**Kick-off: tool changer for small robot arms**

A rental firm hires out small robot cells and wants one pneumatic quick-change tool changer for all of them: one half stays on the wrist, the other on each tool. Its units are knocked about, set up by strangers and overhauled between hires. We plan 1,000 sets a year.

**It must**
- carry a 1.4 kg tool, 2.8 N m of tilt and 3.45 N m of twist
- lock with 170 N at 5.5 bar, and work on clean, dry air from 4.5 to 6.9 bar
- keep hold of the tool if the air fails
- pick up a tool when the robot stops 0.8 mm short
- bring the tool's centre back within ±0.01 mm
- refuse to lock with the tool half turned end for end
- pass four air lines with M5 fittings, and eight electric lines of 3 A and 50 V
- tell the controller "open", "locked on a tool" and "locked on nothing", from 24 V and at most 1 W
- last 500,000 changes, with wearing parts that the firm's workshop can replace
- work from 5 to 60 °C

**Room:** 50 mm across without fittings and cables, 21 mm from wrist to tool, 65 g for both halves.

**Fixed interfaces**
- Wrist: a 26 mm flange with a 14 H7 recess, 2 mm deep; four M3 threads and one 3 mm dowel hole on a 20 mm circle.
- Tools: a 14 mm spigot, four M3 screws and two 3 mm dowels on a 20 mm circle. Some tool plates cover the whole half.
- Tool stand: a fork that enters two opposite slots, 2 mm wide and 42 mm across their floors.
- Lock and unlock hoses: M3 fittings. The robot has the valve.

We are a precision engineering shop with our own machining, sheet-metal work, printing and assembly. Regular suppliers cover castings, forgings, plastics, rubber, heat treatment, grinding and coatings.

**Design reasoning**

## What tries to part the halves

At 5.5 bar the lock works against:

- the tool: 1.4 kg, 14 N
- air in four passages: 4 × 42 mm² × 0.55 N/mm² = 92 N
- four face seals: about 25 N
- eight spring contacts: 8 × 0.6 = 5 N

That makes 136 N, so the 170 N asked for leaves 34 N for acceleration and tilt. Twist puts 3,450 / 20 = 172 N sideways on each of two locating points 20 mm apart.

## Fitting a lock into 21 mm

| Choice | Taken | Alternative | Why it loses |
|---|---|---|---|
| Air cylinder | across the head, driving two balls into two posts | on the axis, with a central ball nose | The wrist's M3 holes limit its bore to about 15 mm. It also needs a stem seal, and locating bushes beside the lock; here the posts are both |
| Hold without air | a crest on the cam | a spring on the lock piston | Release can take 25 N and has 26 N at 4.5 bar. A spring above 1 N could jam it |
| Location | pins in ground post bores | 6 mm posts in reamed sockets | An h6 post in an H7 socket has up to 0.02 mm of play when new, which leaves nothing for wear |
| State | one analogue sensor | two end switches | With a switch at each end, "locked" looks the same as a piston stuck on its way |

The chamber is 28.9 mm long and lies easily across a 45 mm plate. That diameter also gives the stand's fork 1.5 mm of catch on each side.

The cylinder's axis is 4.5 mm behind the coupling face. Its 9.5 mm bore would break through by 0.25 mm, so a ridge 1.1 mm high covers it. The adapter has a pocket for the ridge.

## From 36 N of air to 271 N of clamp

At 5.5 bar the piston gives 39 N, less about 3 N of ring drag: 18 N for each ball. The cam ends in a 3.5° taper; at 4.5° the clamp would fall to 164 N if friction rose to 0.15. With friction of 0.10 (5.7°), each ball is pushed out with 18 / tan 9.2° = 111 N.

The post's conical seat has an included angle of 60° and lies 0.18 mm nearer the adapter than the ball does. The ball therefore bears on the flank toward the post's tip and pulls. After friction at seat and bush the gain is 1.22, so two balls clamp with 271 N. An 8 mm bore would give 186 N, but only 122 N at friction 0.15.

The cam's track has four tasks:

1. **Pick-up.** From 1 mm away, a ball first meets the seat's rim on an 8° slope. At 4.5 bar the pair lifts 39 N, or 26 N at friction 0.15; 16 N is needed. A 20° slope here would give about 14 N at the higher friction.
2. **Closing.** A 20° ramp brings the faces together.
3. **Holding.** Behind a crest the track falls at 7°. If the air fails and the cam creeps back, the balls stay behind the crest and the tool sags by about 0.1 mm.
4. **Clamping.** The taper seats the balls at 7.1 mm of a 9.8 mm stroke. The remainder takes up tolerance and wear, and shows when no tool is there.

The unlock piston runs in a 9 mm bore, so its ring passes the ball windows at assembly without touching them. The mouth of that bore starts 0.1 mm beyond the windows, so they don't cut into it. The lock piston's ring stops 0.5 mm short of them.

## Coming back to the same place

A round pin has 0.004 to 0.011 mm of play in its post, and a diamond pin 0.008 to 0.015 mm. At the centre between them that is ±0.0065 mm at worst. The diamond's narrow lands take up errors of pitch. The aluminium sockets only lead the posts in.

Under full twist, with the load at the top of its full diameter, the diamond pin's shank sees 172 N × 3 mm / 3.28 mm³ = 157 MPa. Even tripled by the sharp shoulder, that is a third of the 1,400 MPa or so at which hardened 420 yields.

An adapter turned end for end would be held off only 1.3 mm, by the cap's retaining ring, which is little more than the pick-up distance. So the diamond pin is 3.89 mm across and cannot enter the other post's 3.8 mm bore. The adapter then stays about 2.4 mm off, out of the balls' reach.

## Pieces for 1,000 sets a year

| Piece | Material | Process | What this asks of the shape |
|---|---|---|---|
| Head and adapter bodies | aluminium 7075-T6, anodised | milled | seats and bores reached straight from a face or the rim |
| Cylinder cap | aluminium 7075-T6, anodised | turned, flat milled | round but for one flat |
| Cam | bearing steel 100Cr6 | turned, grooved, hardened, ground | round-bottomed tracks open to the wheel |
| Ball bush, 2 | bearing steel 100Cr6 | turned, hardened, ground | plain bore, lead-in nose |
| Lock piston | acetal | turned | loose pilot, so the cam centres between the balls |
| Unlock piston | brass C360 | turned | bonded pilot; epoxy holds poorly on acetal |
| Round and diamond pins | stainless 420 | turned, hardened, ground | shank and body ground in one holding |
| Two posts | stainless 420 | turned, cross drilled, hardened, ground | bore open at the tip |
| Port seal, 4 | NBR, 40 Shore A | compression moulded | flat foot as parting face |
| Contact block, 4 | PBT-GF30 V0 | injection moulded | 1° draft, even walls |
| Contact pad, 8 | brass C360, gold over nickel | turned | one chucking |

One contact block serves all four places. Metal seats 4 mm and 1.5 mm deep leave 0.3 mm between facing blocks, so the metal faces meet first.

Bought: 4 mm balls, O-rings, magnet, spring contacts, retaining ring, dowels, screws, plugs and a sensor for a 4 mm C-slot.

## Hoses and cables

The lock hose screws into the cap and the unlock hose into the opposite side of the head. The head's back is cut away round its four M5 ports to leave 10.6 mm circles for fittings.

Each block's four wires are soldered in a cup and potted. On the adapter, the cable lies in a way 2.5 mm wide and 2.2 mm deep, so a wide tool plate can sit flat over it.

## Assembly and overhaul

Press in the bushes and the wrist dowel. Slide in the greased piston set, fit its key screw, then the cap and retaining ring. Roll in the balls from the sides and press in the pins, which trap them. Seals, sensor and contact blocks follow. The posts are bonded and screwed to the adapter on a gauge that sets their pitch and turns their seats into line.

For an overhaul, take the head off the wrist, unscrew its contact blocks, which cover the balls' ways, and drive the pins out from behind. Balls, key screw, retaining ring, cap and piston set then come out in that order. Port seals snap out from the front.

## Check against the brief

| Target | Verdict |
|---|---|
| 1.4 kg; 4.5 to 6.9 bar | Met by calculation. At 4.5 bar the clamp is 143 to 218 N against 119 N with the tool at rest and 4.5 bar in the passages. The 24 N left at worst allow 17 m/s², to be checked against the robot's acceleration |
| 170 N at 5.5 bar | Met by calculation when greased, 271 N. Not shown if friction rises to 0.15: 36 / tan 12.0° × 1.06 = about 179 N is only 5% over, on estimated drag. Clamp and release are to be measured: if grease is squeezed out after locking at 6.9 bar, release can take 46 / tan 9.2° × tan 5.0° = 25 of its 26 N. If either falls short, taper or bores must change |
| Twist 3.45 N m | Pins met by calculation; posts, their screws and the pins' press holes to be tested |
| Tilt 2.8 N m | To be tested. Greased, and with all passages at 5.5 bar, 135 N of spare clamp on a 14.1 mm lever keeps the faces shut to 1.9 N m; beyond that posts and balls carry it. At friction 0.15 it is only 43 N × 14.1 mm = 0.6 N m, so their load at 2.8 N m has to be worked out first |
| Holds without air | To be tested with a pull |
| 0.8 mm short | Met, 1 mm |
| ±0.01 mm | Met when new, ±0.0065 mm; wear to be tested |
| Wrong way round | Met |
| Four air and eight electric lines | Met in number, but missed under a tool plate that covers the half, which needs holes for the M5 fittings. May the firm drill these plates? If not, the adapter needs M5 ports in its rim, and whether they fit beside the stand's fork and the cables, and into the spare 2.3 mm of height and the 65 g, has to be worked out. Heating of the thin AWG 26 wires and their plugs at 3 A is to be tested, and creepage at 50 V across the 0.9 mm between contacts worked out |
| Three states, 24 V, 1 W | Met if the controller has a 0 to 10 V input, which the firm must confirm: the stroke reads 0, 7.1 ± 1.1 or 9.8 mm. 24 V × 20 mA = 0.5 W |
| 500,000 changes | To be tested. Ball pressure on the track is an estimated 2,800 MPa at 6.9 bar |
| Replaceable wearing parts | Met for pins, balls, cam, pistons and seals, and for contacts as whole blocks with their cables. Missed for the ball bushes and the posts until trials show that they come out without harm to their seats. The 4.6 mm windows behind the bushes bare (4.6 − 4.03) / 2 = 0.28 mm for a puller; 4.2 mm would leave it under 0.1 mm. New posts need the gauge, so the firm gets a copy of it |
| 5 to 60 °C | To be tested. At 60 °C the acetal piston keeps 0.05 of its 0.08 mm play |
| 50 mm, 21 mm | Met, 45 mm and 18.7 mm |
| 65 g | Specified at 50 g; the pieces may come nearer 57 g. To be weighed |
| Wrist, tool, stand and hose interfaces | Met, except for the M5 fittings under a tool plate that covers the half, and for the adapter's 14 mm bore and dowel holes, whose fits must still be toleranced |

Weak spots: the clamp depends on grease, each overhaul wears the pins' press holes, only 0.7 mm of aluminium parts the cylinder from the nearest wrist screws and the sensor's slot, and only 0.5 mm stands outside each port seal. Trials must show how many overhauls the press holes stand, or larger pins be made.

The adapter in the model below has M5 ports only from behind. The changer can't be released until the table's open sums and fits are done, its tests and trials are passed, the controller's 0 to 10 V input is confirmed, and either the firm agrees to drill its plates or the adapter has ports in its rim; the copy of the gauge can follow with the first sets.

design.py (build123d, millimetres) builds the pieces and their assembly, and ends with product, the parts list, where each made piece names the folder of its shop programs. Its other words: bodies: what moves as one, the first standing still; joins: how the copies of a body hold; joints: a tree, each at 0 in the pose drawn; loose: taken away before the rest moves; flexible: thin and springy; stops: copies that meet at the end of a range; followers: pushed along until they touch; cables: drawn only; order: each copy with the way it comes from, and how far; show: about six seconds of the product at work; stands: false if it is held, hung or bolted down; mounted: what a wall, door or bench holds; pushed: stays until it is moved on; part_of: the larger machine; yearly: how many are made in a year; spec: the ratings, loads, sizes and flows of such a product; turn: leaves its place by turning; drives: what moves each axis; tools: tool points with their payload; tolerances: datums, sizes and fits that matter, by piece. Part 1 of 2:

FILE: design.py
"""Pneumatic robot tool changer, 45 mm, 1.4 kg: a head for the wrist and an adapter for the tool.

A piston set lies across the head. Its cam drives two balls into the seats of the adapter's posts.
Each half is drawn with its coupling face on z = 0 and its body below; the cylinder runs along y.
"""
from math import atan, cos, hypot, pi, radians, sin, sqrt, tan

from build123d import *


# Both halves
PLATE_D = 45
PLATE_R = PLATE_D / 2
EDGE = 0.2
LEAD_IN = 0.3
CORNER_R = 0.35
PRESS = 0.02  # of ground steel in reamed aluminium
BOLT_R = 10
BOLTS = [(BOLT_R * cos(radians(a)), BOLT_R * sin(radians(a))) for a in (45, 135, 225, 315)]
POSTS = [(BOLT_R, 0), (-BOLT_R, 0)]
CENTRE = [(0, 0)]
SIDES = (0, 180)
M2, M3, M5 = 2, 3, 5
M3_CLEAR = 3.2
PORT_X, PORT_Y = 10, 15.4  # four M5 air passages
PORTS = [(PORT_X, PORT_Y), (-PORT_X, PORT_Y), (-PORT_X, -PORT_Y), (PORT_X, -PORT_Y)]
MARK_ANGLES, MARK_R, MARK_DEPTH = (45, 140, 220, 315), 2.1, 0.6  # rim grooves, in line when coupled
BAY_X, BAY_W, BAY_R, BAY_FLARE = 14.1, 23.9, 3.3, 20  # seat of a contact block
NOTCH_X, NOTCH_W, NOTCH_R = 14.3, 13.8, 2.2  # way for the block's tail
GAP_L = 14  # bay and notch run out past the rim

# Contact block and contacts
BLOCK_T, BLOCK_END_R, BLOCK_EDGE, DRAFT = 2.6, 2.9, 0.3, 1
BLOCK_SCREW_X, BLOCK_SCREW_Y = 17.4, 8.7
BLOCK_X = BLOCK_SCREW_X - BLOCK_END_R
BLOCK_SCREWS = [(BLOCK_SCREW_X, BLOCK_SCREW_Y), (BLOCK_SCREW_X, -BLOCK_SCREW_Y)]
BLOCK_TAPS = BLOCK_SCREWS + [(-x, -y) for x, y in BLOCK_SCREWS]
BLOCK_GAP = 0.3  # between the blocks of a coupled pair, so that the metal faces meet first
TAIL_W, TAIL_H, TAIL_R = 12.6, 3.5, 2
SHROUD_WALL, SHROUD_DEPTH = 0.9, 2  # the cable is soldered to the contacts' tails in this cup, and potted with epoxy
CORE_X, CORE_Y, CORE_L, CORE_W, CORE_SKIN = 18.2, 4.5, 4.6, 1.4, 1.2  # hollows that even out the walls
CONTACT_X, CONTACT_PITCH = 18.4, 3.2
CONTACTS = [(CONTACT_X + i * CONTACT_PITCH / 2, j * CONTACT_PITCH / 2) for i in (-1, 1) for j in (-1, 1)]
CONTACT_HOLE, CONTACT_D = 2.4, 2.3  # bonded with epoxy, against a shoulder
CONTACT_SEAT, CONTACT_NECK, CONTACT_TAIL_D, CONTACT_TAIL_L = 3.3, 1.3, 1, 2.6
PAD_H, PAD_TIP_R = 3.3, 0.8  # a 90 degree cone with a round tip
PAD_APEX = PAD_H + PAD_TIP_R * (sqrt(2) - 1)
BARREL_H, PLUNGER_D, PLUNGER_OUT, PLUNGER_EDGE = 3, 2, 1.5, 0.35
CUP_D, CUP_DEPTH = 1.2, 0.35  # in the plunger's tip
BARREL_BORE, PLUNGER_L, PLUNGER_TRAVEL = 2.04, 2.8, 1.4
M2_CLEAR, M2_SINK, M2_SINK_RIM = 2.4, 4.2, 0.25
M2_HEAD, M2_RIM, M2_LENGTH, M2_KEY, M2_KEY_DEPTH = 3.8, 0.3, 6, 1.3, 0.8  # DIN 7991
M2_SUNK = M2_SINK_RIM + (M2_SINK - M2_HEAD) / 2 - M2_RIM

# Cables and their plugs
CABLE_D, SENSOR_CABLE_D = 2, 1.8  # four PTFE wires of AWG 26, twisted; three of AWG 30 in a sheath
CABLE_WAY = [(17, -2.9), (14.1, -7.6), (15.4, -17.6)]  # out of the block's cup, and under the tool's plate to the rim
CABLE_MOUTH = [(14.9, -13.7), (18.4, -16)]  # flares the way through the rim groove, so that the cable bends round a blunt lip
CABLE_WAY_W, CABLE_WAY_DEPTH, CABLE_BEND = 2.5, 2.2, 6
PLUG_PITCH, PLUG_L, PLUG_H, POLE_W, POLE_L = 2, 8, 4, 0.9, 4  # JST PA
LATCH_W, LATCH_L, LATCH_H = 3.6, 6, 1.2

# Head
HEAD_T, HEAD_BAY = 7.7, 4
BACK_T, BACK_D, SPINE_W, SPINE_END, FITTING_ROOM = 10.8, 29, 10, -15.6, 10.6  # raised back over the cylinder; it clears M5 fittings of 8 across flats
FLANGE_T, FLANGE_D, FLANGE_FLAT, REGISTER_H = 13.5, 26, -10.5, 1.5  # wrist flange, laid out like ISO 9409-1: a centring spigot and one dowel
DOWEL_D = 3
WRIST_DOWEL, DOWEL_L, DOWEL_SUNK, DOWEL_DEPTH = (0, BOLT_R), 6, 3, 3.5
RIDGE_W, RIDGE_H, RIDGE_END, RIDGE_R, BLEND = 6.4, 1.1, -14.9, 1.5, 0.5
M3_SINK = 7.2
SOCKET_D = 6.1  # only leads the post to its pin; coupled, the post stands free in it
SOCKET_DEPTH = 8
AXIS_Z = -4.5  # of the cylinder and the balls
SPOT_D, CAP_SEAT_Y, UNLOCK_Y, UNLOCK_Z = 11, 17, -19.2, -3.8
BORE_D, BORE_MOUTH_D, BORE_MOUTH = 9.5, 10, 60  # a cone leads each ring into its bore
UNLOCK_BORE_D, BORE_STEP_Y = 9, -2.4  # narrower, so that its ring (9.3 across) passes the balls' windows untouched
PORT_THREAD_L, M3_CORE = 4, 2.5  # M3 lock and unlock ports

# Port seals, 40 Shore A. Squeezed by 0.35, or 13%, and free to bulge inward, the four push back with 25 N.
SEAL_D, SEAL_BORE, SEAL_R, SEAL_FOOT_BORE, SEAL_FOOT_H = 7.6, 5.5, 0.45, 5.2, 1.3
SEAL_H, SEAL_SEAT_D, SEAL_SEAT_DEPTH, SEAL_BAND = 2.7, 7.3, 2.35, 0.8
BEAD_D, BEAD_H, RIB_D, RIB_SUNK, BEAD_GROOVE_W = 7.2, 0.6, 6.6, 1.1, 0.7  # a bead on the foot snaps under a rib of the seat

# Balls, each in a hardened bush that is pressed against a shoulder
BALL_D, BALL_PLAY, WINDOW_D = 4, 0.02, 4.6  # the window bares the bush's inner end for a puller
BUSH_D, BUSH_BORE, BUSH_X, BUSH_L, BUSH_WAY_D = 5.5, 4.03, 5.1, 1.8, 5.7  # the press closes the bore by 0.01
BUSH_NOSE_D, BUSH_NOSE_L = 5.3, 0.5  # leads it in, and lies where the reamer stops

# Cap, with the M3 lock port; a flat-wire retaining ring holds it against 49 N of air
CAP_D, CAP_T, CAP_BOSS_D, CAP_BOSS_H = 10.8, 1.3, 6, 1.7
CLIP_D, CLIP_BORE, CLIP_T, CLIP_GROOVE_W = 11.6, 10.1, 0.4, 0.5
CLIP_GAP = 2.4
LEDGE_H, CAP_FLAT = 1, 4.95  # a flat lies against a ledge of the head, so the cap stays as a fitting is tightened

# Cam, greased. Each ball runs in a ground groove whose floor is the track; lengths count from the balls' axis when unlocked
STROKE, OVERRUN = 9.8, 2.2  # the overrun keeps the lock piston's ring off the windows
NECK_R, NECK_FROM, RAMP_FROM, TRACK_R = 2.93, -2.1, 0.35, 2.5
RAMP_ANGLE, LIFT_ANGLE, REVERSE_ANGLE, TAPER_ANGLE = 20, 8, -7, 3.5
LIFT_FROM, LIFT_TO = 1, 2.75  # flat where a ball first meets the rim of a seat that is 1 mm away
CREST, TAPER_FROM = 4.6, 5  # fail-safe: without air, the tool's weight holds the balls behind the crest, on the reverse taper
CAM_TO = STROKE + OVERRUN
CAM_TRACK = [(NECK_R, NECK_FROM), (NECK_R, RAMP_FROM)]
for to, slope in ((LIFT_FROM, RAMP_ANGLE), (LIFT_TO, LIFT_ANGLE), (CREST, RAMP_ANGLE), (TAPER_FROM, REVERSE_ANGLE), (CAM_TO, TAPER_ANGLE)):
    CAM_TRACK.append((CAM_TRACK[-1][0] + (to - CAM_TRACK[-1][1]) * tan(radians(slope)), to))
CAM_D, CAM_HEAD_D, CAM_HEAD_FROM, CAM_BORE = 8.7, 9.2, 7.5, 3
KEYWAY_X, KEYWAY_W, KEYWAY_FLOOR, KEY_SINK_DEPTH = -1.2, 2.5, 2.1, 1.7  # the tip of an M2 screw keeps the grooves toward the balls

# Pistons
PISTON_L, UNLOCK_PISTON_L, PISTON_PLAY = 2.5, 2.5, 0.08
PILOT_D, BONDED_PILOT_D, PILOT_L = 2.6, 2.95, 3  # the lock piston's is loose, so that the cam floats between the balls
GROOVE_DEPTH, GROOVE_W, GROOVE_FROM = 0.82, 1.3, 0.6  # the depth counts from the bore
RING_BORE, UNLOCK_RING_BORE, RING_CORD = 7.5, 7, 1
MAGNET_D, MAGNET_T, MAGNET_HOLE, MAGNET_DEPTH = 5, 1, 5.1, 1.2  # the pocket also lets air in at the end of the stroke
BORE_END = NECK_FROM - UNLOCK_PISTON_L - STROKE
CAP_L = CAP_SEAT_Y - CAM_TO - PISTON_L

# A round and a diamond pin locate the tool, steel on steel, in the posts' ground bores. They also trap the balls,
# and are driven out from behind for service.
PIN_TIP_D, PIN_SUNK = 2.2, 3.2
PIN_PLAY, PIN_TAPER_L, PIN_HOLE = 0.004, 2.6, 3
DIAMOND_PLAY, DIAMOND_TAPER_L, DIAMOND_HOLE = 0.008, 1.8, 3.2
DIAMOND_LAND, DIAMOND_COLLAR = 0.6, 0.4  # the narrow lands allow 0.026 of error in the pitch
PIN_SHANK_L = 4.5
PIN_H = SOCKET_DEPTH - PIN_SUNK

# Analogue position sensor, in a standard 4 mm C-slot along the cylinder
SLOT_X, SLOT_Z, SLOT_END, SLOT_D, SLIT_W = 2.8, -11.3, 5.5, 3.8, 2.5
SENSOR_D, SENSOR_L, SENSOR_FIN_W, SENSOR_FIN_H = 3.7, 20, 2.4, 2
SENSOR_SCREW_AT, SENSOR_SCREW_L, SENSOR_SCREW_TIP, SENSOR_SCREW_KEY = 13, 3, 1.8, 0.9  # its set screw lifts it against the slot's lips

# Adapter
ADAPTER_T, CENTRE_D = 5.2, 14
ADAPTER_BAY = 2 * BLOCK_T + BLOCK_GAP - HEAD_BAY
POCKET_W, POCKET_FROM, POCKET_TO, POCKET_R, POCKET_DEPTH = 8.8, -19.8, 15.3, 3.2, 2.9  # takes the ridge one way only
DOWELS = [(0, BOLT_R), (0, -BOLT_R)]
RACK_Y, RACK_W = 21, 2  # slots for the fork of the tool stand
HEAD_ROOM_D, HEAD_ROOM_DEPTH = 7.5, 2.1  # for the post screws; breaks into the centre bore
M3_HEAD, M3_HEAD_H, M3_LENGTH, M3_KEY, M3_KEY_DEPTH = 5.5, 2, 5, 2, 1.5  # DIN 7984

# Locking posts. They are screwed and bonded while they stand on a gauge, which sets their pitch within 0.003
# and turns their seats into line by a rod through both cross holes.
POST_D, POST_H, POST_TIP_L, POST_MOUTH = 6, 7.4, 0.8, 4.1
POST_TIP_D = 4.5  # one cone, which reaches far enough in to push back a dry ball that lies against its pin
POST_BORE, CODING_BORE = 3.8, 3.9  # the diamond pin enters only the coding post: a reversed adapter stays 2.4 off, out of the balls' reach
POST_FLOOR, SPIGOT_PLAY, SPIGOT_L, SPIGOT_SEAT_DEPTH = 2.6, 0.02, 1.3, 1.4
SPIGOT_SEAT_D, CODING_SEAT_D = 5, 4.8
CROSS_D, SEAT_D, SEAT_ANGLE, SEAT_OFFSET = 2, 4, 60, 0.18  # the offset makes the ball pull
SEAT_Z = -AXIS_Z - SEAT_OFFSET
SEAT_SLOPE = tan(radians(SEAT_ANGLE / 2))
KEY_D, KEY_HOLE, KEY_AT = 1.5, 1.55, 2.8  # a pin, partly in the spigot, turns the seat toward the ball
KEY_L, KEY_DEPTH = 2, 2.4  # its hole is blind, so that the post's screw never bears on it
KEYS = [(BOLT_R + KEY_AT, 0), (-BOLT_R - KEY_AT, 0)]

# The lock. Forces after 3 N of ring drag, with one friction at cam, bush and seat:
#   friction                                 0.10    0.15    needed
#   clamp at 5.5 bar                         271 N   179 N   170 N rated; seals, contacts, tool and port air take 136 N
#   clamp at 4.5 bar                         218 N   143 N   119 N
#   lift across a gap of 1 mm, at 4.5 bar    39 N    26 N    16 N
#   pull at the ramp's top, at 4.5 bar       70 N    53 N    33 N
#   to let go, when locked at 6.9 bar        11 N    19 N    4.5 bar gives 26 N
# A seated ball stands 0.084 further out than on the crest, and 0.164 short of the stroke's end. The tolerances take 0.065 of either:
# track 0.01, the seat's height 0.017 and size 0.009, the bush's height 0.017 and bore 0.009, the posts' pitch 0.003.
# At 6.9 bar a ball presses its groove with 2800 MPa.
BAR, MOST_BAR, LOCKING_N, MOST_CLAMP_N, TWIST_NMM = 6, 6.9, 170, 346, 3450
PISTON_N = BAR / 10 * pi * BORE_D**2 / 4
BALL_IN = NECK_R + BALL_D / 2
SEAT_RIM = SEAT_D / 2 - SEAT_OFFSET + BALL_PLAY / 2  # beyond the centre of a loaded ball
BALL_SEATED = BOLT_R - POST_D / 2 + SEAT_RIM / SEAT_SLOPE - BALL_D / 2 / sin(atan(SEAT_SLOPE))
BALL_ON_TAPER = CAM_TRACK[-2][0] + BALL_D / 2 / cos(radians(TAPER_ANGLE))
LOCKED = round(TAPER_FROM + (BALL_SEATED - BALL_ON_TAPER) / tan(radians(TAPER_ANGLE)), 1)  # 7.1
PIN_SLOPE = (POST_BORE - PIN_PLAY - PIN_TIP_D) / 2 / PIN_TAPER_L
BALL_ON_PIN = BOLT_R - PIN_TIP_D / 2 + (AXIS_Z + PIN_SUNK) * PIN_SLOPE - BALL_D / 2 * hypot(1, PIN_SLOPE)
BALL_TRAVEL = round(BALL_ON_PIN - BALL_IN, 2)

TOE_IN, APART, SET_BACK = 17, 46.1, 3
HEAD = Location((-APART / 2, 0, PLATE_R), (90, TOE_IN, 0))
ADAPTER = Location((APART / 2, SET_BACK, PLATE_R), (90, -TOE_IN, 0))
CYLINDER = HEAD * Location((0, 0, AXIS_Z), (-90, 0, 0))
COUPLED = APART / sin(radians(TOE_IN))  # the adapter's way to the head, once it is turned over
STAND_OFF = 30
PLUGS_BEHIND, PLUG_XS = 40, (-12.5, -34, 39, 11)
TURN_OVER_Y = (SET_BACK - COUPLED * cos(radians(TOE_IN))) / 2

UP = (Align.CENTER, Align.CENTER, Align.MIN)
DOWN = (Align.CENTER, Align.CENTER, Align.MAX)


def level(z):
    return Plane.XY.offset(z)


def half_section(points, plane=Plane.XZ):
    """The (radius, length) outline of a round piece or bore."""
    with BuildSketch(plane) as section:
        with BuildLine():
            Polyline(points, close=True)
        make_face()
    return section.sketch


def sharp_corners(sketch):
    """The vertices at which an outline has a kink."""
    corners = []
    for vertex in sketch.vertices():
        a, b = (e.tangent_at(vertex.center()) for e in sketch.edges() if e.distance_to(vertex) < 1e-5)
        if abs(a.dot(b)) < 0.999:
            corners.append(vertex)
    return corners


def gap_outline(x, width, radius, flare=0):
    """A gap in the rim, open toward +x, whose ends may flare."""
    y = width / 2 - radius + radius * tan(radians(45 - flare / 2))
    mouth = y + GAP_L * tan(radians(flare))
    with BuildSketch() as outline:
        Polygon((x, -y), (x + GAP_L, -mouth), (x + GAP_L, mouth), (x, y), align=None)
        fillet(outline.vertices().group_by(Axis.X)[0], radius)
    return outline.sketch


def bay_outline():
    return gap_outline(BAY_X, BAY_W, BAY_R, BAY_FLARE)


def notch_outline():
    return gap_outline(NOTCH_X, NOTCH_W, NOTCH_R)


def rim_outline():
    with BuildSketch() as outline:
        Circle(PLATE_R)
        for angle in MARK_ANGLES:
            with PolarLocations(PLATE_R + MARK_R - MARK_DEPTH, 1, angle):
                Circle(MARK_R, mode=Mode.SUBTRACT)
        fillet(sharp_corners(outline.sketch), CORNER_R)
    return outline.sketch


def face_outline():
    """The coupling face: the rim, less a bay on each side."""
    rim, bay = rim_outline(), bay_outline()
    with BuildSketch() as outline:
        add(rim)
        with PolarLocations(0, 2):
            add(bay, mode=Mode.SUBTRACT)
        fillet(sharp_corners(outline.sketch), CORNER_R)
    return outline.sketch


def back_outline():
    """The head's raised back, with a spine along the cylinder and room for four air fittings."""
    with BuildSketch() as outline:
        Circle(BACK_D / 2)
        Rectangle(2 * BAY_X, PLATE_D, mode=Mode.INTERSECT)
        with Locations((0, SPINE_END)):
            Rectangle(SPINE_W, CAP_SEAT_Y + LEDGE_H - SPINE_END, align=(Align.CENTER, Align.MIN))
        with Locations(*PORTS):
            Circle(FITTING_ROOM / 2, mode=Mode.SUBTRACT)
    return outline.sketch


def flange_outline():
    """The sensor's slot starts in the flat."""
    with BuildSketch() as outline:
        Circle(FLANGE_D / 2)
        with Locations((0, FLANGE_FLAT)):
            Rectangle(FLANGE_D, FLANGE_D, align=(Align.CENTER, Align.MAX), mode=Mode.SUBTRACT)
    return outline.sketch


def cap_seat_outline():
    """The spot face of the cap, less the ledge behind it."""
    with BuildSketch(across(CAP_SEAT_Y)) as outline:
        Circle(SPOT_D / 2)
        with Locations((0, BORE_MOUTH_D / 2)):
            Rectangle(SPOT_D, SPOT_D, align=(Align.CENTER, Align.MIN), mode=Mode.SUBTRACT)
        fillet(outline.vertices().group_by(Axis.Y)[-1], NOTCH_R)
    return outline.sketch


def ridge_outline():
    with BuildSketch() as outline:
        with Locations((0, RIDGE_END)):
            RectangleRounded(RIDGE_W, CAP_SEAT_Y + 2 * RIDGE_R - RIDGE_END, RIDGE_R, align=(Align.CENTER, Align.MIN))
    return outline.sketch


def cable_way_outline(way):
    with BuildSketch() as outline:
        for a, b in zip(way, way[1:]):
            SlotCenterPoint((Vector(a) + Vector(b)) / 2, b, CABLE_WAY_W)
    return outline.sketch


def diamond_outline():
    """The diamond pin's relief. It leaves two lands on the y axis, and stops the ball where the round pin does."""
    x, land = BOLT_R - BALL_ON_PIN - BALL_D / 2, DIAMOND_LAND / 2
    y = land + x * (sqrt(((CODING_BORE - DIAMOND_PLAY) / 2)**2 - land**2) - land) / (x - land)
    with BuildSketch() as outline:
        Polygon((x, -land), (x, land), (0, y), (-x, land), (-x, -land), (0, -y), align=None)
    return outline.sketch


def pocket_outline():
    with BuildSketch() as outline:
        with Locations((0, POCKET_FROM)):
            RectangleRounded(POCKET_W, POCKET_TO - POCKET_FROM, POCKET_R, align=(Align.CENTER, Align.MIN))
    return outline.sketch


def block_outline():
    """A straight inner side, round ends about the screws, and an outer side that follows the rim."""
    screw = Vector(BLOCK_SCREW_X, BLOCK_SCREW_Y)
    rim = screw.length + BLOCK_END_R
    inner, outer = Vector(BLOCK_X, BLOCK_SCREW_Y), screw.normalized() * rim
    with BuildSketch() as outline:
        with BuildLine():
            RadiusArc((outer.X, -outer.Y), outer, -rim)
            RadiusArc(outer, inner, -BLOCK_END_R)
            Line(inner, (inner.X, -inner.Y))
            RadiusArc((inner.X, -inner.Y), (outer.X, -outer.Y), -BLOCK_END_R)
        make_face()
    return outline.sketch


def tail_outline():
    block = block_outline()
    with BuildSketch() as outline:
        add(block)
        Rectangle(2 * PLATE_D, TAIL_W, mode=Mode.INTERSECT)
        fillet(outline.vertices().group_by(Axis.X)[0], TAIL_R)
        fillet(sharp_corners(outline.sketch), CORNER_R)
    return outline.sketch


def shroud_outline():
    tail = tail_outline()
    with BuildSketch() as outline:
        add(tail)
        offset(amount=-SHROUD_WALL)
        fillet(sharp_corners(outline.sketch), LEAD_IN)
    return outline.sketch


def sink(plane, places, d, depth, lead=EDGE):
    """Cuts flat holes with chamfered mouths into the piece that is being built."""
    with Locations(plane), Locations(*places):
        Cylinder(d / 2, depth, align=DOWN, mode=Mode.SUBTRACT)
        if lead:
            Cone(d / 2, d / 2 + lead, lead, align=DOWN, mode=Mode.SUBTRACT)


def behind(depth):
    """A plane that looks out of the back of a half; x as in front, y turned round."""
    return Plane((0, 0, -depth), x_dir=(1, 0, 0), z_dir=(0, 0, -1))


def across(y):
    """A plane across the head's cylinder that looks toward the cap; its y points to the wrist."""
    return Plane((0, y, AXIS_Z), x_dir=(1, 0, 0), z_dir=(0, 1, 0))


def ring_groove(bore, start):
    """Cuts an O-ring's groove into the round piece that is being built."""
    floor = bore / 2 - GROOVE_DEPTH
    revolve(half_section([(floor, start), (bore, start), (bore, start + GROOVE_W), (floor, start + GROOVE_W)]), mode=Mode.SUBTRACT)


def plate(thickness, bay_depth):
    """What head and adapter share: the rim, the seats of the contact blocks and their M2 holes."""
    with BuildPart() as blank:
        extrude(face_outline(), -bay_depth)
        extrude(level(-bay_depth) * rim_outline(), bay_depth - thickness)
        faces = blank.faces().sort_by(Axis.Z)
        chamfer(faces[0].edges() + faces[-1].edges(), EDGE)
        for side in SIDES:
            extrude(Rot(0, 0, side) * notch_outline(), -thickness, mode=Mode.SUBTRACT)
        sink(level(-bay_depth), BLOCK_TAPS, M2, thickness)
    return blank.part


def make_head_body():
    blank = plate(HEAD_T, HEAD_BAY)
    with BuildPart() as body:
        add(blank)
        # Ridge over the cylinder
        extrude(ridge_outline(), RIDGE_H)
        face = body.faces().filter_by(Plane.XY).filter_by_position(Axis.Z, -0.01, 0.01)[0]
        fillet(face.inner_wires()[0].edges(), BLEND)
        with Locations((0, CAP_SEAT_Y)):
            Box(SPOT_D, SPOT_D, SPOT_D, align=(Align.CENTER, Align.MIN, Align.MIN), mode=Mode.SUBTRACT)
        # Wrist flange: a 14 h7 spigot, and four countersunk M3 screws and a 3 H7 dowel hole on a 20 mm circle
        extrude(level(-HEAD_T) * back_outline(), HEAD_T - BACK_T)
        extrude(level(-BACK_T) * flange_outline(), BACK_T - FLANGE_T)
        with Locations(behind(FLANGE_T)):
            Cylinder(CENTRE_D / 2, REGISTER_H, align=UP)
        chamfer(body.faces().sort_by(Axis.Z)[0].edges(), LEAD_IN)
        with Locations(*BOLTS):
            CounterSinkHole(M3_CLEAR / 2, M3_SINK / 2, counter_sink_angle=90)
        sink(Plane((*WRIST_DOWEL, -FLANGE_T), z_dir=(0, 0, -1)), CENTRE, DOWEL_D, DOWEL_DEPTH)
        # Air passages, and the ribbed seats of their seals
        sink(behind(HEAD_T), PORTS, M5, HEAD_T)
        sink(Plane.XY, PORTS, SEAL_SEAT_D, RIB_SUNK, 0)
        sink(Plane.XY, PORTS, RIB_D, SEAL_SEAT_DEPTH, 0)
        sink(level(BEAD_GROOVE_W - SEAL_SEAT_DEPTH), PORTS, SEAL_SEAT_D, BEAD_GROOVE_W, 0)
        # Sockets for the posts, and holes for the pins
        sink(Plane.XY, POSTS, SOCKET_D, SOCKET_DEPTH, LEAD_IN)
        for at, hole in zip(POSTS, (PIN_HOLE, DIAMOND_HOLE)):
            sink(level(-SOCKET_DEPTH), [at], hole, FLANGE_T, EDGE / 2)
        # Stepped cylinder, with the cap's seat and the groove of its retaining ring
        extrude(cap_seat_outline(), PLATE_R, mode=Mode.SUBTRACT)
        sink(across(CAP_SEAT_Y + CAP_T + CLIP_GROOVE_W), CENTRE, CLIP_D, CLIP_GROOVE_W, 0)
        for start, end, mouth, bore in ((CAP_SEAT_Y, BORE_STEP_Y, BORE_MOUTH_D, BORE_D), (BORE_STEP_Y, BORE_END, BORE_D, UNLOCK_BORE_D)):
            sink(across(start), CENTRE, bore, start - end, 0)
            with Locations(across(start)):
                Cone(bore / 2, mouth / 2, (mouth - bore) / 2 / tan(radians(BORE_MOUTH / 2)), align=DOWN, mode=Mode.SUBTRACT)
        # Unlock port
        port = Plane((0, UNLOCK_Y, UNLOCK_Z), z_dir=(0, -1, 0))
        sink(port.offset(PLATE_R), CENTRE, SPOT_D, PLATE_R, 0)
        sink(port, CENTRE, M3, PORT_THREAD_L, 0)
        sink(port, CENTRE, M3_CORE, BORE_END - UNLOCK_Y, 0)
        # Way, seat and window of each ball bush
        for way in (1, -1):
            mouth = Plane((way * PLATE_R, 0, AXIS_Z), x_dir=(0, 0, 1), z_dir=(way, 0, 0))
            for d, floor in ((BUSH_WAY_D, BUSH_X + BUSH_L + EDGE), (BUSH_D, BUSH_X), (WINDOW_D, 0)):
                sink(mouth, CENTRE, d, PLATE_R - floor, 0)
        # Key screw of the cam, and the sensor's slot
        with Locations(behind(FLANGE_T + REGISTER_H - KEY_SINK_DEPTH)), Locations((KEYWAY_X, 0)):
            CounterSinkHole(M2 / 2, M2_SINK / 2, M2_LENGTH, 90)
        sink(Plane((SLOT_X, SLOT_END, SLOT_Z), z_dir=(0, 1, 0)), CENTRE, SLOT_D, PLATE_R, 0)
        with BuildSketch(level(SLOT_Z)):
            SlotCenterPoint((SLOT_X, -PLATE_R), (SLOT_X, SLOT_END), SLIT_W)
        extrude(amount=-FLANGE_T, mode=Mode.SUBTRACT)
    return body.part


def make_adapter_body():
    blank = plate(ADAPTER_T, ADAPTER_BAY)
    with BuildPart() as body:
        add(blank)
        extrude(pocket_outline(), -POCKET_DEPTH, mode=Mode.SUBTRACT)
        pocket_edges = body.edges(Select.LAST).group_by(Axis.Z)
        fillet(pocket_edges[0], BLEND)
        chamfer(body.faces().sort_by(Axis.Z)[-1].inner_wires()[0].edges(), EDGE)
        # Tool flange: centre bore, four M3 and two 3 H7 dowel holes on a 20 mm circle
        sink(behind(ADAPTER_T), CENTRE, CENTRE_D, ADAPTER_T)
        sink(behind(ADAPTER_T), DOWELS, DOWEL_D, ADAPTER_T)
        for side in (Plane.XY, behind(ADAPTER_T)):
            sink(side, BOLTS, M3, ADAPTER_T, EDGE / 2)
            sink(side, PORTS, M5, ADAPTER_T, EDGE / 2)
        # Seats, key pins and screws of the posts
        for at, seat in zip(POSTS, (SPIGOT_SEAT_D, CODING_SEAT_D)):
            sink(Plane.XY, [at], seat, SPIGOT_SEAT_DEPTH, 0)
        sink(Plane.XY, POSTS, M3_CLEAR, ADAPTER_T, 0)
        sink(Plane.XY, KEYS, KEY_HOLE, KEY_DEPTH, 0)
        sink(behind(ADAPTER_T), POSTS, HEAD_ROOM_D, HEAD_ROOM_DEPTH, 0)
        # Stand slots
        with BuildSketch(level(-ADAPTER_T / 2)), PolarLocations(RACK_Y, 2, 90):
            Rectangle(PLATE_R, PLATE_R, align=(Align.MIN, Align.CENTER))
        extrude(amount=RACK_W / 2, both=True, mode=Mode.SUBTRACT)
        # Cable ways in the tool side
        for side in (1, -1):
            for way in (CABLE_WAY, CABLE_MOUTH):
                extrude(level(-ADAPTER_T) * cable_way_outline([(side * x, y) for x, y in way]), CABLE_WAY_DEPTH, mode=Mode.SUBTRACT)
    return body.part


def make_cylinder_cap():
    top = CAP_T + CAP_BOSS_H
    with BuildPart() as cap:
        Cylinder((BORE_D - PISTON_PLAY) / 2, CAP_L, align=DOWN)
        Cylinder(CAP_D / 2, CAP_T, align=UP)
        Cylinder(CAP_BOSS_D / 2, top, align=UP)
        ends = cap.edges().sort_by(Axis.Z)
        chamfer([ends[0], ends[-1]], EDGE)
        ring_groove(BORE_D, GROOVE_FROM - CAP_L)
        sink(level(top), CENTRE, M3, PORT_THREAD_L, EDGE / 2)
        sink(level(top), CENTRE, M3_CORE, top + CAP_L, 0)
        with Locations((0, CAP_FLAT)):
            Box(CAP_D, CAP_D, CAP_D, align=(Align.CENTER, Align.MIN, Align.CENTER), mode=Mode.SUBTRACT)
    return cap.part


def make_retaining_ring():
    with BuildPart() as ring:
        Cylinder(CLIP_D / 2, CLIP_T, align=UP)
        Hole(CLIP_BORE / 2)
        Box(CLIP_D, CLIP_GAP, CLIP_D, align=(Align.MAX, Align.CENTER, Align.CENTER), mode=Mode.SUBTRACT)
    return ring.part


def cam_profile():
    r, head = CAM_D / 2, CAM_HEAD_D / 2
    return [(r - LEAD_IN, NECK_FROM), (r, NECK_FROM + LEAD_IN), (r, CAM_HEAD_FROM), (head, CAM_HEAD_FROM + 2 * (head - r)), (head, CAM_TO)]


def make_cam():
    """The grooves look along x, the keyway along +y."""
    with BuildPart() as cam:
        revolve(half_section([(0, NECK_FROM), *cam_profile(), (0, CAM_TO)]))
        Hole(CAM_BORE / 2)
        for way in (1, -1):
            for floor, z in CAM_TRACK:
                with BuildSketch(Plane((way * (floor + TRACK_R), 0, z), x_dir=(way, 0, 0), z_dir=(0, 0, 1))):
                    Circle(TRACK_R)
            loft(ruled=True, mode=Mode.SUBTRACT)
        with BuildSketch(level(NECK_FROM)), Locations((KEYWAY_X, KEYWAY_FLOOR + CAM_D / 2)):
            SlotOverall(CAM_D, KEYWAY_W, 90)
        extrude(amount=CAM_TO - NECK_FROM, mode=Mode.SUBTRACT)
    return cam.part


def piston(bore, length, pilot):
    """It butts on the cam at z = 0."""
    with BuildPart() as body:
        Cylinder((bore - PISTON_PLAY) / 2, length, align=UP)
        chamfer(body.edges().filter_by(GeomType.CIRCLE), EDGE)
        Cylinder(pilot / 2, PILOT_L, align=DOWN)
        chamfer(body.edges().sort_by(Axis.Z)[0], LEAD_IN)
        ring_groove(bore, GROOVE_FROM)
        sink(level(length), CENTRE, MAGNET_HOLE, MAGNET_DEPTH, 0)
    return body.part


def make_piston():
    return piston(BORE_D, PISTON_L, PILOT_D)


def make_unlock_piston():
    return piston(UNLOCK_BORE_D, UNLOCK_PISTON_L, BONDED_PILOT_D)


def bush_profile():
    nose, r = BUSH_NOSE_D / 2, (BUSH_D + PRESS) / 2
    return [(nose, 0), (nose, BUSH_NOSE_L), (r, BUSH_NOSE_L + EDGE), (r, BUSH_L)]


def make_ball_bush():
    with BuildPart() as bush:
        revolve(half_section([(BUSH_BORE / 2, 0), *bush_profile(), (BUSH_BORE / 2, BUSH_L)]))
    return bush.part


def tapered_pin(d, taper, hole):
    shank = (hole + PRESS) / 2
    with BuildPart() as pin:
        revolve(half_section([(0, -PIN_SHANK_L), (shank, -PIN_SHANK_L), (shank, 0), (d / 2, 0), (d / 2, PIN_H - taper), (PIN_TIP_D / 2, PIN_H), (0, PIN_H)]))
        chamfer(pin.edges().sort_by(Axis.Z)[0], LEAD_IN)
    return pin.part


def make_guide_pin():
    return tapered_pin(POST_BORE - PIN_PLAY, PIN_TAPER_L, PIN_HOLE)


def make_diamond_pin():
    blank, diamond = tapered_pin(CODING_BORE - DIAMOND_PLAY, DIAMOND_TAPER_L, DIAMOND_HOLE), diamond_outline()
    with BuildPart() as pin:
        add(blank)
        with BuildSketch(level(DIAMOND_COLLAR)):
            Circle(SOCKET_D)
            add(diamond, mode=Mode.SUBTRACT)
        extrude(amount=PIN_H, mode=Mode.SUBTRACT)
    return pin.part


def post(bore, seat):
    """The ball seat looks along -x, the key groove along +x."""
    spigot, mouth = (seat - SPIGOT_PLAY) / 2, Plane((-POST_D / 2, 0, SEAT_Z), z_dir=(-1, 0, 0))
    with BuildPart() as body:
        revolve(half_section([(M3 / 2, -SPIGOT_L), (spigot, -SPIGOT_L), (spigot, 0), (POST_D / 2, 0),
                              (POST_D / 2, POST_H - POST_TIP_L), (POST_TIP_D / 2, POST_H), (M3 / 2, POST_H)]))
        chamfer(body.faces().sort_by(Axis.Z)[0].outer_wire().edges(), LEAD_IN)
        sink(level(POST_H), CENTRE, bore, POST_H - POST_FLOOR, (POST_MOUTH - bore) / 2)
        with Locations(mouth):
            CounterSinkHole(CROSS_D / 2, SEAT_D / 2, counter_sink_angle=SEAT_ANGLE)
        sink(Plane.XY, [(KEY_AT, 0)], KEY_HOLE, SPIGOT_L, 0)
    return body.part


def make_locking_post():
    return post(POST_BORE, SPIGOT_SEAT_D)


def make_coding_post():
    return post(CODING_BORE, CODING_SEAT_D)


def make_port_seal():
    with BuildPart() as seal:
        revolve(half_section([
            (SEAL_FOOT_BORE / 2, 0), (BEAD_D / 2 - LEAD_IN, 0), (BEAD_D / 2, LEAD_IN), (BEAD_D / 2, BEAD_H), (RIB_D / 2, BEAD_H),
            (RIB_D / 2, SEAL_FOOT_H), (SEAL_D / 2, SEAL_H - SEAL_BAND), (SEAL_D / 2, SEAL_H), (SEAL_BORE / 2, SEAL_H),
            (SEAL_BORE / 2, SEAL_FOOT_H + EDGE), (SEAL_FOOT_BORE / 2, SEAL_FOOT_H)]))
        fillet(seal.edges().filter_by(GeomType.CIRCLE).group_by(Axis.Z)[-1], SEAL_R)
    return seal.part


def make_contact_block():
    """Its seat is z = 0; x and y are measured from the changer's axis."""
    with BuildPart() as block:
        extrude(block_outline(), BLOCK_T, taper=DRAFT)
        chamfer(block.faces().sort_by(Axis.Z)[-1].edges(), BLOCK_EDGE)
        extrude(behind(0) * tail_outline(), TAIL_H, taper=DRAFT)
        extrude(level(-TAIL_H) * shroud_outline(), SHROUD_DEPTH, taper=DRAFT, mode=Mode.SUBTRACT)
        with BuildSketch(level(SHROUD_DEPTH - TAIL_H)), Locations((CORE_X, CORE_Y), (CORE_X, -CORE_Y)):
            SlotOverall(CORE_L, CORE_W)
        extrude(amount=BLOCK_T + TAIL_H - SHROUD_DEPTH - CORE_SKIN, taper=DRAFT, mode=Mode.SUBTRACT)
        fillet(block.edges(Select.LAST).group_by(Axis.Z)[-1], CORNER_R)
        # A cable exit at each end of the cup, so that one block serves left and right
        for side in (1, -1):
            extrude(level(-TAIL_H) * cable_way_outline([(x, side * y) for x, y in CABLE_WAY[:2]]), SHROUD_DEPTH, taper=DRAFT, mode=Mode.SUBTRACT)
        sink(level(BLOCK_T), CONTACTS, CONTACT_HOLE, CONTACT_SEAT, EDGE / 2)
        sink(level(BLOCK_T), CONTACTS, CONTACT_NECK, BLOCK_T + TAIL_H, 0)
        with Locations(level(BLOCK_T - M2_SINK_RIM)), Locations(*BLOCK_SCREWS):
            CounterSinkHole(M2_CLEAR / 2, M2_SINK / 2, counter_sink_angle=90)
    return block.part


def make_contact_pad():
    r, blend = CONTACT_D / 2, PAD_TIP_R / sqrt(2)
    with BuildPart() as pad:
        with BuildSketch(Plane.XZ):
            with BuildLine():
                Polyline((0, -CONTACT_TAIL_L), (CONTACT_TAIL_D / 2, -CONTACT_TAIL_L), (CONTACT_TAIL_D / 2, 0), (r - LEAD_IN, 0),
                         (r, LEAD_IN), (r, PAD_APEX - r), (blend, PAD_APEX - blend))
                TangentArc((blend, PAD_APEX - blend), (0, PAD_H), tangent=(-1, 1))
                Line((0, PAD_H), (0, -CONTACT_TAIL_L))
            make_face()
        revolve()
    return pad.part


def make_contact_barrel():
    with BuildPart() as barrel:
        Cylinder(CONTACT_D / 2, BARREL_H, align=UP)
        chamfer(barrel.edges().sort_by(Axis.Z)[0], LEAD_IN)
        Cylinder(CONTACT_TAIL_D / 2, CONTACT_TAIL_L, align=DOWN)
        floor = CONTACT_SEAT + PLUNGER_OUT - PLUNGER_L - PLUNGER_TRAVEL
        sink(level(BARREL_H), CENTRE, BARREL_BORE, BARREL_H - floor, 0)
    return barrel.part


def make_contact_plunger():
    with BuildPart() as plunger:
        Cylinder(PLUNGER_D / 2, PLUNGER_L, align=DOWN)
        fillet(plunger.edges().sort_by(Axis.Z)[-1], PLUNGER_EDGE)
        Cone(0, CUP_D / 2, CUP_DEPTH, align=DOWN, mode=Mode.SUBTRACT)
    return plunger.part


def make_ball():
    with BuildPart() as ball:
        Sphere(BALL_D / 2)
    return ball.part


def make_o_ring(bore):
    # As sold; in its groove it is stretched, and squeezed by a sixth to a fifth
    with BuildPart() as ring:
        Torus((bore + RING_CORD) / 2, RING_CORD / 2)
    return ring.part


def make_magnet():
    with BuildPart() as magnet:
        Cylinder(MAGNET_D / 2, MAGNET_T, align=UP)
        chamfer(magnet.edges().filter_by(GeomType.CIRCLE), EDGE)
    return magnet.part


def make_dowel(d, length):
    with BuildPart() as pin:
        Cylinder(d / 2, length, align=UP)
        chamfer(pin.edges().filter_by(GeomType.CIRCLE), d / 10)
    return pin.part


def make_block_screw():
    with BuildPart() as screw:
        revolve(half_section([(0, 0), (M2_HEAD / 2, 0), (M2_HEAD / 2, -M2_RIM), (M2 / 2, -M2_RIM - (M2_HEAD - M2) / 2),
                              (M2 / 2, -M2_LENGTH), (0, -M2_LENGTH)]))
        chamfer(screw.edges().sort_by(Axis.Z)[0], EDGE)
        with BuildSketch():
            RegularPolygon(M2_KEY / 2, 6, major_radius=False, rotation=90)
        extrude(amount=-M2_KEY_DEPTH, mode=Mode.SUBTRACT)
    return screw.part


def make_post_screw():
    with BuildPart() as screw:
        Cylinder(M3_HEAD / 2, M3_HEAD_H, align=UP)
        Cylinder(M3 / 2, M3_LENGTH, align=DOWN)
        ends = screw.edges().sort_by(Axis.Z)
        chamfer([ends[0], ends[-1]], EDGE)
        with BuildSketch(level(M3_HEAD_H)):
            RegularPolygon(M3_KEY / 2, 6, major_radius=False)
        extrude(amount=-M3_KEY_DEPTH, mode=Mode.SUBTRACT)
    return screw.part


def make_position_sensor():
    """Its tip is z = 0, its cable leaves along -z, and its fin looks along +y."""
    with BuildPart() as sensor:
        with BuildSketch():
            Circle(SENSOR_D / 2)
            Rectangle(SENSOR_FIN_W, SENSOR_FIN_H, align=(Align.CENTER, Align.MIN))
        extrude(amount=-SENSOR_L)
        with Locations(Plane((0, 0, -SENSOR_SCREW_AT), z_dir=(0, 1, 0))):
            Hole(M2 / 2)
    return sensor.part


def make_sensor_screw():
    with BuildPart() as screw:
        Cylinder(M2 / 2, SENSOR_SCREW_L, align=DOWN)
        chamfer(screw.edges().sort_by(Axis.Z)[0], M2 / 8)
        with BuildSketch():
            RegularPolygon(SENSOR_SCREW_KEY / 2, 6, major_radius=False)
        extrude(amount=-M2_KEY_DEPTH, mode=Mode.SUBTRACT)
    return screw.part


def make_plug(poles):
    """It lies on z = 0, and its cable enters at y = 0. The latch on top also keys it."""
    with BuildPart() as plug:
        Box((poles + 1) * PLUG_PITCH, PLUG_L, PLUG_H, align=(Align.CENTER, Align.MIN, Align.MIN))
        chamfer(plug.faces().sort_by(Axis.Y)[-1].edges(), LEAD_IN)
        Box(LATCH_W, LATCH_L, PLUG_H + LATCH_H, align=(Align.CENTER, Align.MIN, Align.MIN))
        with BuildSketch(Plane((0, PLUG_L, PLUG_H / 2), x_dir=(1, 0, 0), z_dir=(0, 1, 0))), GridLocations(PLUG_PITCH, 0, poles, 1):
            Rectangle(POLE_W, POLE_W)
        extrude(amount=-POLE_L, mode=Mode.SUBTRACT)
    return plug.part


def point(frame, x=0, y=0, z=0):
    return list((frame * Pos(x, y, z)).position)


def direction(frame, x=0, y=0, z=0):
    return list((frame * Pos(x, y, z)).position - frame.position)


def copies(name, first, last):
    return [f"{name}-{n}" for n in range(first, last + 1)]

HEAD_BLOCKS = [HEAD * Location((0, 0, -HEAD_BAY), side) for side in SIDES]
ADAPTER_BLOCKS = [ADAPTER * Location((0, 0, -ADAPTER_BAY), side) for side in SIDES]
LOCK_PISTON, UNLOCK_PISTON = CYLINDER * Pos(0, 0, CAM_TO), CYLINDER * Location((0, 0, NECK_FROM), (180, 0, 0))
CAP = CYLINDER * Pos(0, 0, CAP_SEAT_Y)
IN_GROOVE = Pos(0, 0, GROOVE_FROM + GROOVE_W / 2)
SENSOR = HEAD * Location((SLOT_X, SLOT_END, SLOT_Z - (SLOT_D - SENSOR_D) / 2), (-90, 0, 0))
POST_PLACES = [ADAPTER * Rot(0, 0, side) * Pos(BOLT_R, 0) for side in SIDES]
MODULE_PLUGS = [Pos(x, PLUGS_BEHIND) for x in PLUG_XS]
SENSOR_PLUG = Pos(-APART / 2, PLUGS_BEHIND)

if __name__ == "__main__":
    o_ring, ball, bush, port_seal = make_o_ring(RING_BORE), make_ball(), make_ball_bush(), make_port_seal()
    block, block_screw, plug = make_contact_block(), make_block_screw(), make_plug(len(CONTACTS))
    barrel, plunger, pad = make_contact_barrel(), make_contact_plunger(), make_contact_pad()
    key_pin, post_screw = make_dowel(KEY_D, KEY_L), make_post_screw()
    blocks = HEAD_BLOCKS + ADAPTER_BLOCKS
    assembly = Compound(children=[
        HEAD * make_head_body(),  # Head body-1
        CYLINDER * make_cam(),  # Cam-1
        LOCK_PISTON * make_piston(),  # Piston-1
        LOCK_PISTON * IN_GROOVE * o_ring,  # Piston O-ring-1
        UNLOCK_PISTON * make_unlock_piston(),  # Unlock piston-1
        UNLOCK_PISTON * IN_GROOVE * make_o_ring(UNLOCK_RING_BORE),  # Unlock O-ring-1
        UNLOCK_PISTON * Pos(0, 0, UNLOCK_PISTON_L - MAGNET_DEPTH) * make_magnet(),  # Magnet-1
        CAP * make_cylinder_cap(),  # Cylinder cap-1
        CAP * Pos(0, 0, -CAP_L) * IN_GROOVE * o_ring,  # Cap O-ring-1
        CAP * Pos(0, 0, CAP_T) * make_retaining_ring(),  # Retaining ring-1
        HEAD * Location((KEYWAY_X, 0, KEY_SINK_DEPTH + M2_SUNK - M2_SINK_RIM - FLANGE_T - REGISTER_H), (180, 0, 0)) * block_screw,  # Key screw-1
        *[HEAD * Rot(0, 0, side) * Location((BUSH_X, 0, AXIS_Z), (0, 90, 0)) * bush for side in SIDES],  # Ball bush
        *[HEAD * Rot(0, 0, side) * Pos(BALL_IN, 0, AXIS_Z) * ball for side in SIDES],  # Locking ball
        HEAD * Pos(*POSTS[0], -SOCKET_DEPTH) * make_guide_pin(),  # Guide pin-1
        HEAD * Pos(*POSTS[1], -SOCKET_DEPTH) * make_diamond_pin(),  # Diamond pin-1
        HEAD * Pos(*WRIST_DOWEL, DOWEL_SUNK - DOWEL_L - FLANGE_T) * make_dowel(DOWEL_D, DOWEL_L),  # Wrist dowel-1
        *[HEAD * Pos(*at, -SEAL_SEAT_DEPTH) * port_seal for at in PORTS],  # Port seal
        SENSOR * make_position_sensor(),  # Position sensor-1
        SENSOR * Location((0, SENSOR_SCREW_L - SENSOR_SCREW_TIP, -SENSOR_SCREW_AT), (-90, 0, 0)) * make_sensor_screw(),  # Sensor screw-1
        SENSOR_PLUG * make_plug(3),  # Sensor plug-1
        ADAPTER * make_adapter_body(),  # Adapter body-1
        POST_PLACES[0] * make_locking_post(),  # Locking post-1
        POST_PLACES[1] * make_coding_post(),  # Coding post-1
        *[place * Pos(KEY_AT, 0, -KEY_L) * key_pin for place in POST_PLACES],  # Key pin
        *[place * Location((0, 0, HEAD_ROOM_DEPTH - ADAPTER_T), (180, 0, 0)) * post_screw for place in POST_PLACES],  # Post screw
        *[place * plug for place in MODULE_PLUGS],  # Module plug
        *[place * block for place in blocks],  # Contact block
        *[place * Pos(*at, BLOCK_T - M2_SUNK) * block_screw for place in blocks for at in BLOCK_SCREWS],  # Block screw
        *[place * Pos(*at, BLOCK_T - CONTACT_SEAT) * barrel for place in HEAD_BLOCKS for at in CONTACTS],  # Contact barrel
        *[place * Pos(*at, BLOCK_T + PLUNGER_OUT) * plunger for place in HEAD_BLOCKS for at in CONTACTS],  # Contact plunger
        *[place * Pos(*at, BLOCK_T - CONTACT_SEAT) * pad for place in ADAPTER_BLOCKS for at in CONTACTS],  # Contact pad
    ])


def thread(male, d, pitch, start, end):
    return {"male": male, "d": d, "pitch": pitch, "from": list(start), "to": list(end)}


def put(names, frame, x=0, y=0, z=0, travel=15):
    return {"put": names, "from": direction(frame, x, y, z), "travel": travel}


def air(inlet, outlet, bore):
    return {"of": "air", "bar": MOST_BAR, "in": inlet, "out": outlet, "bore": bore}


def cable(body, d, way, plug):
    """way: (frame, place, heading) from the cable's fixed end on."""
    way = [*way, (plug, (0, 0, PLUG_H / 2), (0, 1, 0))]
    return {"d": d, "finish": "black plastic", "through": [[body, point(frame, *at), direction(frame, *along)] for frame, at, along in way]}


def head_cable(block, plug):
    return cable("head", CABLE_D, [(block, (CONTACT_X, 0, z), (0, 0, -1)) for z in (SHROUD_DEPTH - TAIL_H, -TAIL_H - CABLE_D)], plug)


def adapter_cable(side, plug):
    """Under a wide tool it follows its way to the rim; with none, it leaves the way early."""
    cup, knee, rim = (Vector(side * x, y, CABLE_WAY_DEPTH / 2 - ADAPTER_T) for x, y in CABLE_WAY)
    out, down, back = (knee - cup).normalized(), (rim - knee).normalized(), Vector(0, 0, -1)
    bend = CABLE_BEND * tan(radians(out.get_angle(down) / 2))
    way = [(cup, out), (knee - out * bend, out), (knee + down * bend, down), (knee + down * bend + (down + back) * CABLE_BEND, back)]
    return cable("adapter", CABLE_D, [(ADAPTER, *step) for step in way], plug)


def sensor_cable():
    way = [((0, 0, -SENSOR_L), (0, 0, -1)), ((0, CABLE_BEND, -SENSOR_L - CABLE_BEND), (0, 1, 0))]
    return cable("head", SENSOR_CABLE_D, [(SENSOR, *step) for step in way], SENSOR_PLUG)


def post_tolerances(bore):
    return {"general": "ISO 2768-fH", "datums": [[0, (POST_D + SPIGOT_SEAT_D) / 4, 0], [0, bore / 2, POST_H - 1]], "features": [
        {"at": [0, 0, POST_H - 1], "d": bore, "size": [0, 0.004], "ra": 0.2},
        {"at": [0, POST_D / 2, 1], "size": "h6", "position": 0.01},
        {"at": [POST_TIP_D / 2, 0, SEAT_Z], "d": CROSS_D, "position": 0.02}]}  # the seat shares the cross hole's axis


def pin_tolerances(d, hole):
    return {"general": "ISO 2768-fH", "datums": [[0, (d + hole) / 4, 0], [0, (hole + PRESS) / 2, -1]], "features": [
        {"at": [0, d / 2, 1], "size": [-0.003, 0], "position": 0.006}, {"at": [0, (hole + PRESS) / 2, -1], "size": "h5"}]}


ANODISED = {"material": "aluminium 7075-T6", "finish": "#15191c anodised"}
HARDENED = {"material": "stainless steel 420", "finish": "polished stainless steel"}
SPRING_CONTACT = {"bought": "spring-loaded contact pin 2.3 mm, 3 A 50 V, 0.6 N", "material": "brass", "finish": "gold"}
M2_SCREW = {"bought": "DIN 7991 M2x6 countersunk screw, thread lock", "material": "steel", "finish": "blackened steel", "grams": 0.17,
            "threads": [thread(True, M2, 0.4, (0, 0, -M2_RIM - (M2_HEAD - M2) / 2), (0, 0, -M2_LENGTH))]}
PLUG = {"material": "plastic", "finish": "black plastic", "grams": 0.3}
POST_NAMES, PIN_NAMES = ["Locking post-1", "Coding post-1"], ["Guide pin-1", "Diamond pin-1"]
LINES = range(1, 2 * len(CONTACTS) + 1)

product = {
    "name": "Pneumatic robot tool changer, 45 mm, with two electric modules",
    "yearly": 1000,
    "pieces": {
        "Head body": {"folder": "head_body", **ANODISED},
        "Adapter body": {"folder": "adapter_body", **ANODISED},
        "Cylinder cap": {"folder": "cylinder_cap", **ANODISED},
        "Cam": {"folder": "cam", "material": "bearing steel 100Cr6", "finish": "polished steel"},
        "Ball bush": {"folder": "ball_bush", "material": "bearing steel 100Cr6", "finish": "blackened steel"},
        "Piston": {"folder": "piston", "material": "acetal (POM)", "finish": "white plastic"},
        "Unlock piston": {"folder": "unlock_piston", "material": "brass C360", "finish": "brass"},
        "Guide pin": {"folder": "guide_pin", **HARDENED, "finish": "blackened steel"},
        "Diamond pin": {"folder": "diamond_pin", **HARDENED, "finish": "blackened steel"},
        "Locking post": {"folder": "locking_post", **HARDENED},
        "Coding post": {"folder": "coding_post", **HARDENED},
        "Port seal": {"folder": "port_seal", "material": "rubber NBR", "finish": "#dde6e4 rubber"},
        "Contact block": {"folder": "contact_block", "material": "PBT-GF30 V0", "finish": "#2c343a plastic"},
        "Contact pad": {"folder": "contact_pad", "material": "brass C360", "finish": "gold"},
        "Contact barrel": {**SPRING_CONTACT, "grams": 0.05},
        "Contact plunger": {**SPRING_CONTACT, "grams": 0.05},
        "Locking ball": {"bought": f"BALL {BALL_D}"},
        "Piston O-ring": {"bought": f"ORING {RING_BORE}x{RING_CORD}", "material": "rubber NBR"},
        "Unlock O-ring": {"bought": f"ORING {UNLOCK_RING_BORE}x{RING_CORD}", "material": "rubber NBR"},
        "Cap O-ring": {"bought": f"ORING {RING_BORE}x{RING_CORD}", "material": "rubber NBR"},
        "Retaining ring": {"bought": f"internal flat-wire retaining ring for a bore of {SPOT_D}, {CLIP_T} thick", "material": "spring steel",
                           "finish": "blackened steel", "grams": 0.08, "flexible": True},
        "Wrist dowel": {"bought": f"ISO2338 {DOWEL_D}x{DOWEL_L}"},
        "Magnet": {"bought": f"MAGNET {MAGNET_D}x{MAGNET_T}"},
        "Key pin": {"bought": f"ISO2338 {KEY_D}x{KEY_L}"},
        "Block screw": M2_SCREW,
        "Key screw": M2_SCREW,
        "Post screw": {"bought": "DIN 7984 M3x5 low head screw, thread lock", "material": "steel", "finish": "blackened steel", "grams": 0.55,
                       "threads": [thread(True, M3, 0.5, (0, 0, 0), (0, 0, -M3_LENGTH))]},
        "Position sensor": {"bought": "analogue magnetic position sensor for a 4 mm C-slot, range 25 mm, repeats to 0.05 mm, 24 V 20 mA, with cable",
                            "material": "plastic", "finish": "black plastic", "grams": 0.5,
                            "threads": [thread(False, M2, 0.4, (0, SENSOR_FIN_H, -SENSOR_SCREW_AT), (0, -SENSOR_D / 2, -SENSOR_SCREW_AT))]},
        "Sensor screw": {"bought": f"ISO4026 M{M2}x{SENSOR_SCREW_L}", "material": "stainless steel 304"},
        "Sensor plug": {"bought": "JST PA 3-pole latching plug, inlet of the 24 V supply", **PLUG},
        "Module plug": {"bought": "JST PA 4-pole latching plug, 3 A", **PLUG},
    },
    "bodies": {
        "head": ["Head body-1"],
        # Piston-1 only butts on the cam; air on either side keeps the set together
        "piston": ["Cam-1", "Piston-1", "Piston O-ring-1", "Unlock piston-1", "Unlock O-ring-1", "Magnet-1"],
        **{f"ball {n}": [f"Locking ball-{n}"] for n in (1, 2)},
        **{f"plunger {n}": [f"Contact plunger-{n}"] for n in LINES},
        "adapter": ["Adapter body-1", *POST_NAMES, *copies("Key pin", 1, 2), *copies("Post screw", 1, 2), *copies("Module plug", 3, 4),
                    *copies("Contact block", 3, 4), *copies("Block screw", 5, 8), *copies("Contact pad", 1, 8)],
    },
    # Glue is epoxy on magnet, unlock piston and contacts, and retaining compound on the posts' spigots and key pins.
    "joins": [
        ["Magnet-1", "Unlock piston-1", "glue"],
        ["Unlock piston-1", "Cam-1", "glue"],
        *[[name, "Head body-1", "press"] for name in [*PIN_NAMES, *copies("Ball bush", 1, 2), "Wrist dowel-1"]],
        *[[name, "Head body-1", "snap"] for name in copies("Port seal", 1, 4)],
        *[[name, "Adapter body-1", "glue"] for name in POST_NAMES + copies("Key pin", 1, 2)],
        *[[f"Contact barrel-{n}", f"Contact block-{(n + 3) // 4}", "glue"] for n in LINES],
        *[[f"Contact pad-{n}", f"Contact block-{(n + 3) // 4 + 2}", "glue"] for n in LINES],
    ],
    "joints": [
        {"name": "lock", "type": "slide", "on": "head", "moves": "piston", "at": point(CYLINDER), "axis": direction(HEAD, y=-1), "range": [0, STROKE]},
        # The balls also roll
        *[{"name": f"ball {n}", "type": "slide", "on": "head", "moves": f"ball {n}", "at": point(HEAD, way * BALL_IN, 0, AXIS_Z),
           "axis": direction(HEAD, x=way), "range": [0, BALL_TRAVEL]} for n, way in ((1, 1), (2, -1))],
        *[{"name": f"contact {n}", "type": "slide", "on": "head", "moves": f"plunger {n}", "at": at, "axis": direction(HEAD, z=-1), "range": [0, PLUNGER_TRAVEL]}
          for n, at in zip(LINES, [point(place, *at, BLOCK_T) for place in HEAD_BLOCKS for at in CONTACTS])],
        # No joint of the changer, but the host robot's free move, seen from the head: the adapter is turned over, and its posts
        # slide into the sockets. It is loose only while the lock is open; from the crest on, the balls hold it
        {"name": "couple", "type": "turn-slide", "on": "head", "moves": "adapter", "at": [APART / 2, TURN_OVER_Y, PLATE_R],
         "axis": direction(HEAD, z=-1), "about": [1, 0, 0], "range": {"slide": [0, COUPLED], "turn": [0, 180]}, "loose": True},
    ],
    "stops": [
        {"joint": "lock", "at": 0, "between": ["Piston-1", "Cylinder cap-1"]},
        {"joint": "lock", "at": STROKE, "between": ["Unlock piston-1", "Head body-1"]},  # with a tool, the balls stop it at LOCKED
        *[{"joint": f"ball {n}", "at": BALL_TRAVEL, "between": [f"Locking ball-{n}", pin]} for n, pin in enumerate(PIN_NAMES, 1)],
    ],
    "followers": [
        *[{"joint": f"ball {n}", "between": [f"Locking ball-{n}", pusher], "pushed": True} for n, name in enumerate(POST_NAMES, 1) for pusher in ("Cam-1", name)],
        *[{"joint": f"contact {n}", "between": [f"Contact plunger-{n}", f"Contact pad-{n + 1 if n % 2 else n - 1}"], "toward": -1} for n in LINES],
    ],
    # The cylinder is the bore in the head; the rating is the lock piston's, and the unlock piston gives nine tenths of it
    "drives": [{"joint": "lock", "by": ["Head body-1", "Piston-1"], "rated": int(PISTON_N), "peak": int(PISTON_N * MOST_BAR / BAR), "speed": 100}],
    "tools": [{"on": "Adapter body-1", "at": point(ADAPTER, z=-ADAPTER_T), "payload_kg": 1.4}],
    # Air, 4.5 to 6.9 bar from the robot's 5/2 valve: lock at the M3 port in the cap, unlock at the M3 port in the lower notch.
    # 24 V, 20 mA from the robot's controller, at the sensor plug: supply, 0 V, and the stroke as 0 to 10 V to an analogue input.
    # The controller reads under 0.3 mm as "unlocked", 5.8 to 9.4 as "locked", over 9.6 as "no tool", and all else as a fault.
    # Eight feed-through lines, 50 V 3 A: plug and cable of a head block, spring contact, pad, cable and plug of the adapter's block.
    "cables": [sensor_cable(), *map(head_cable, HEAD_BLOCKS, MODULE_PLUGS[:2]), *map(adapter_cable, (1, -1), MODULE_PLUGS[2:])],
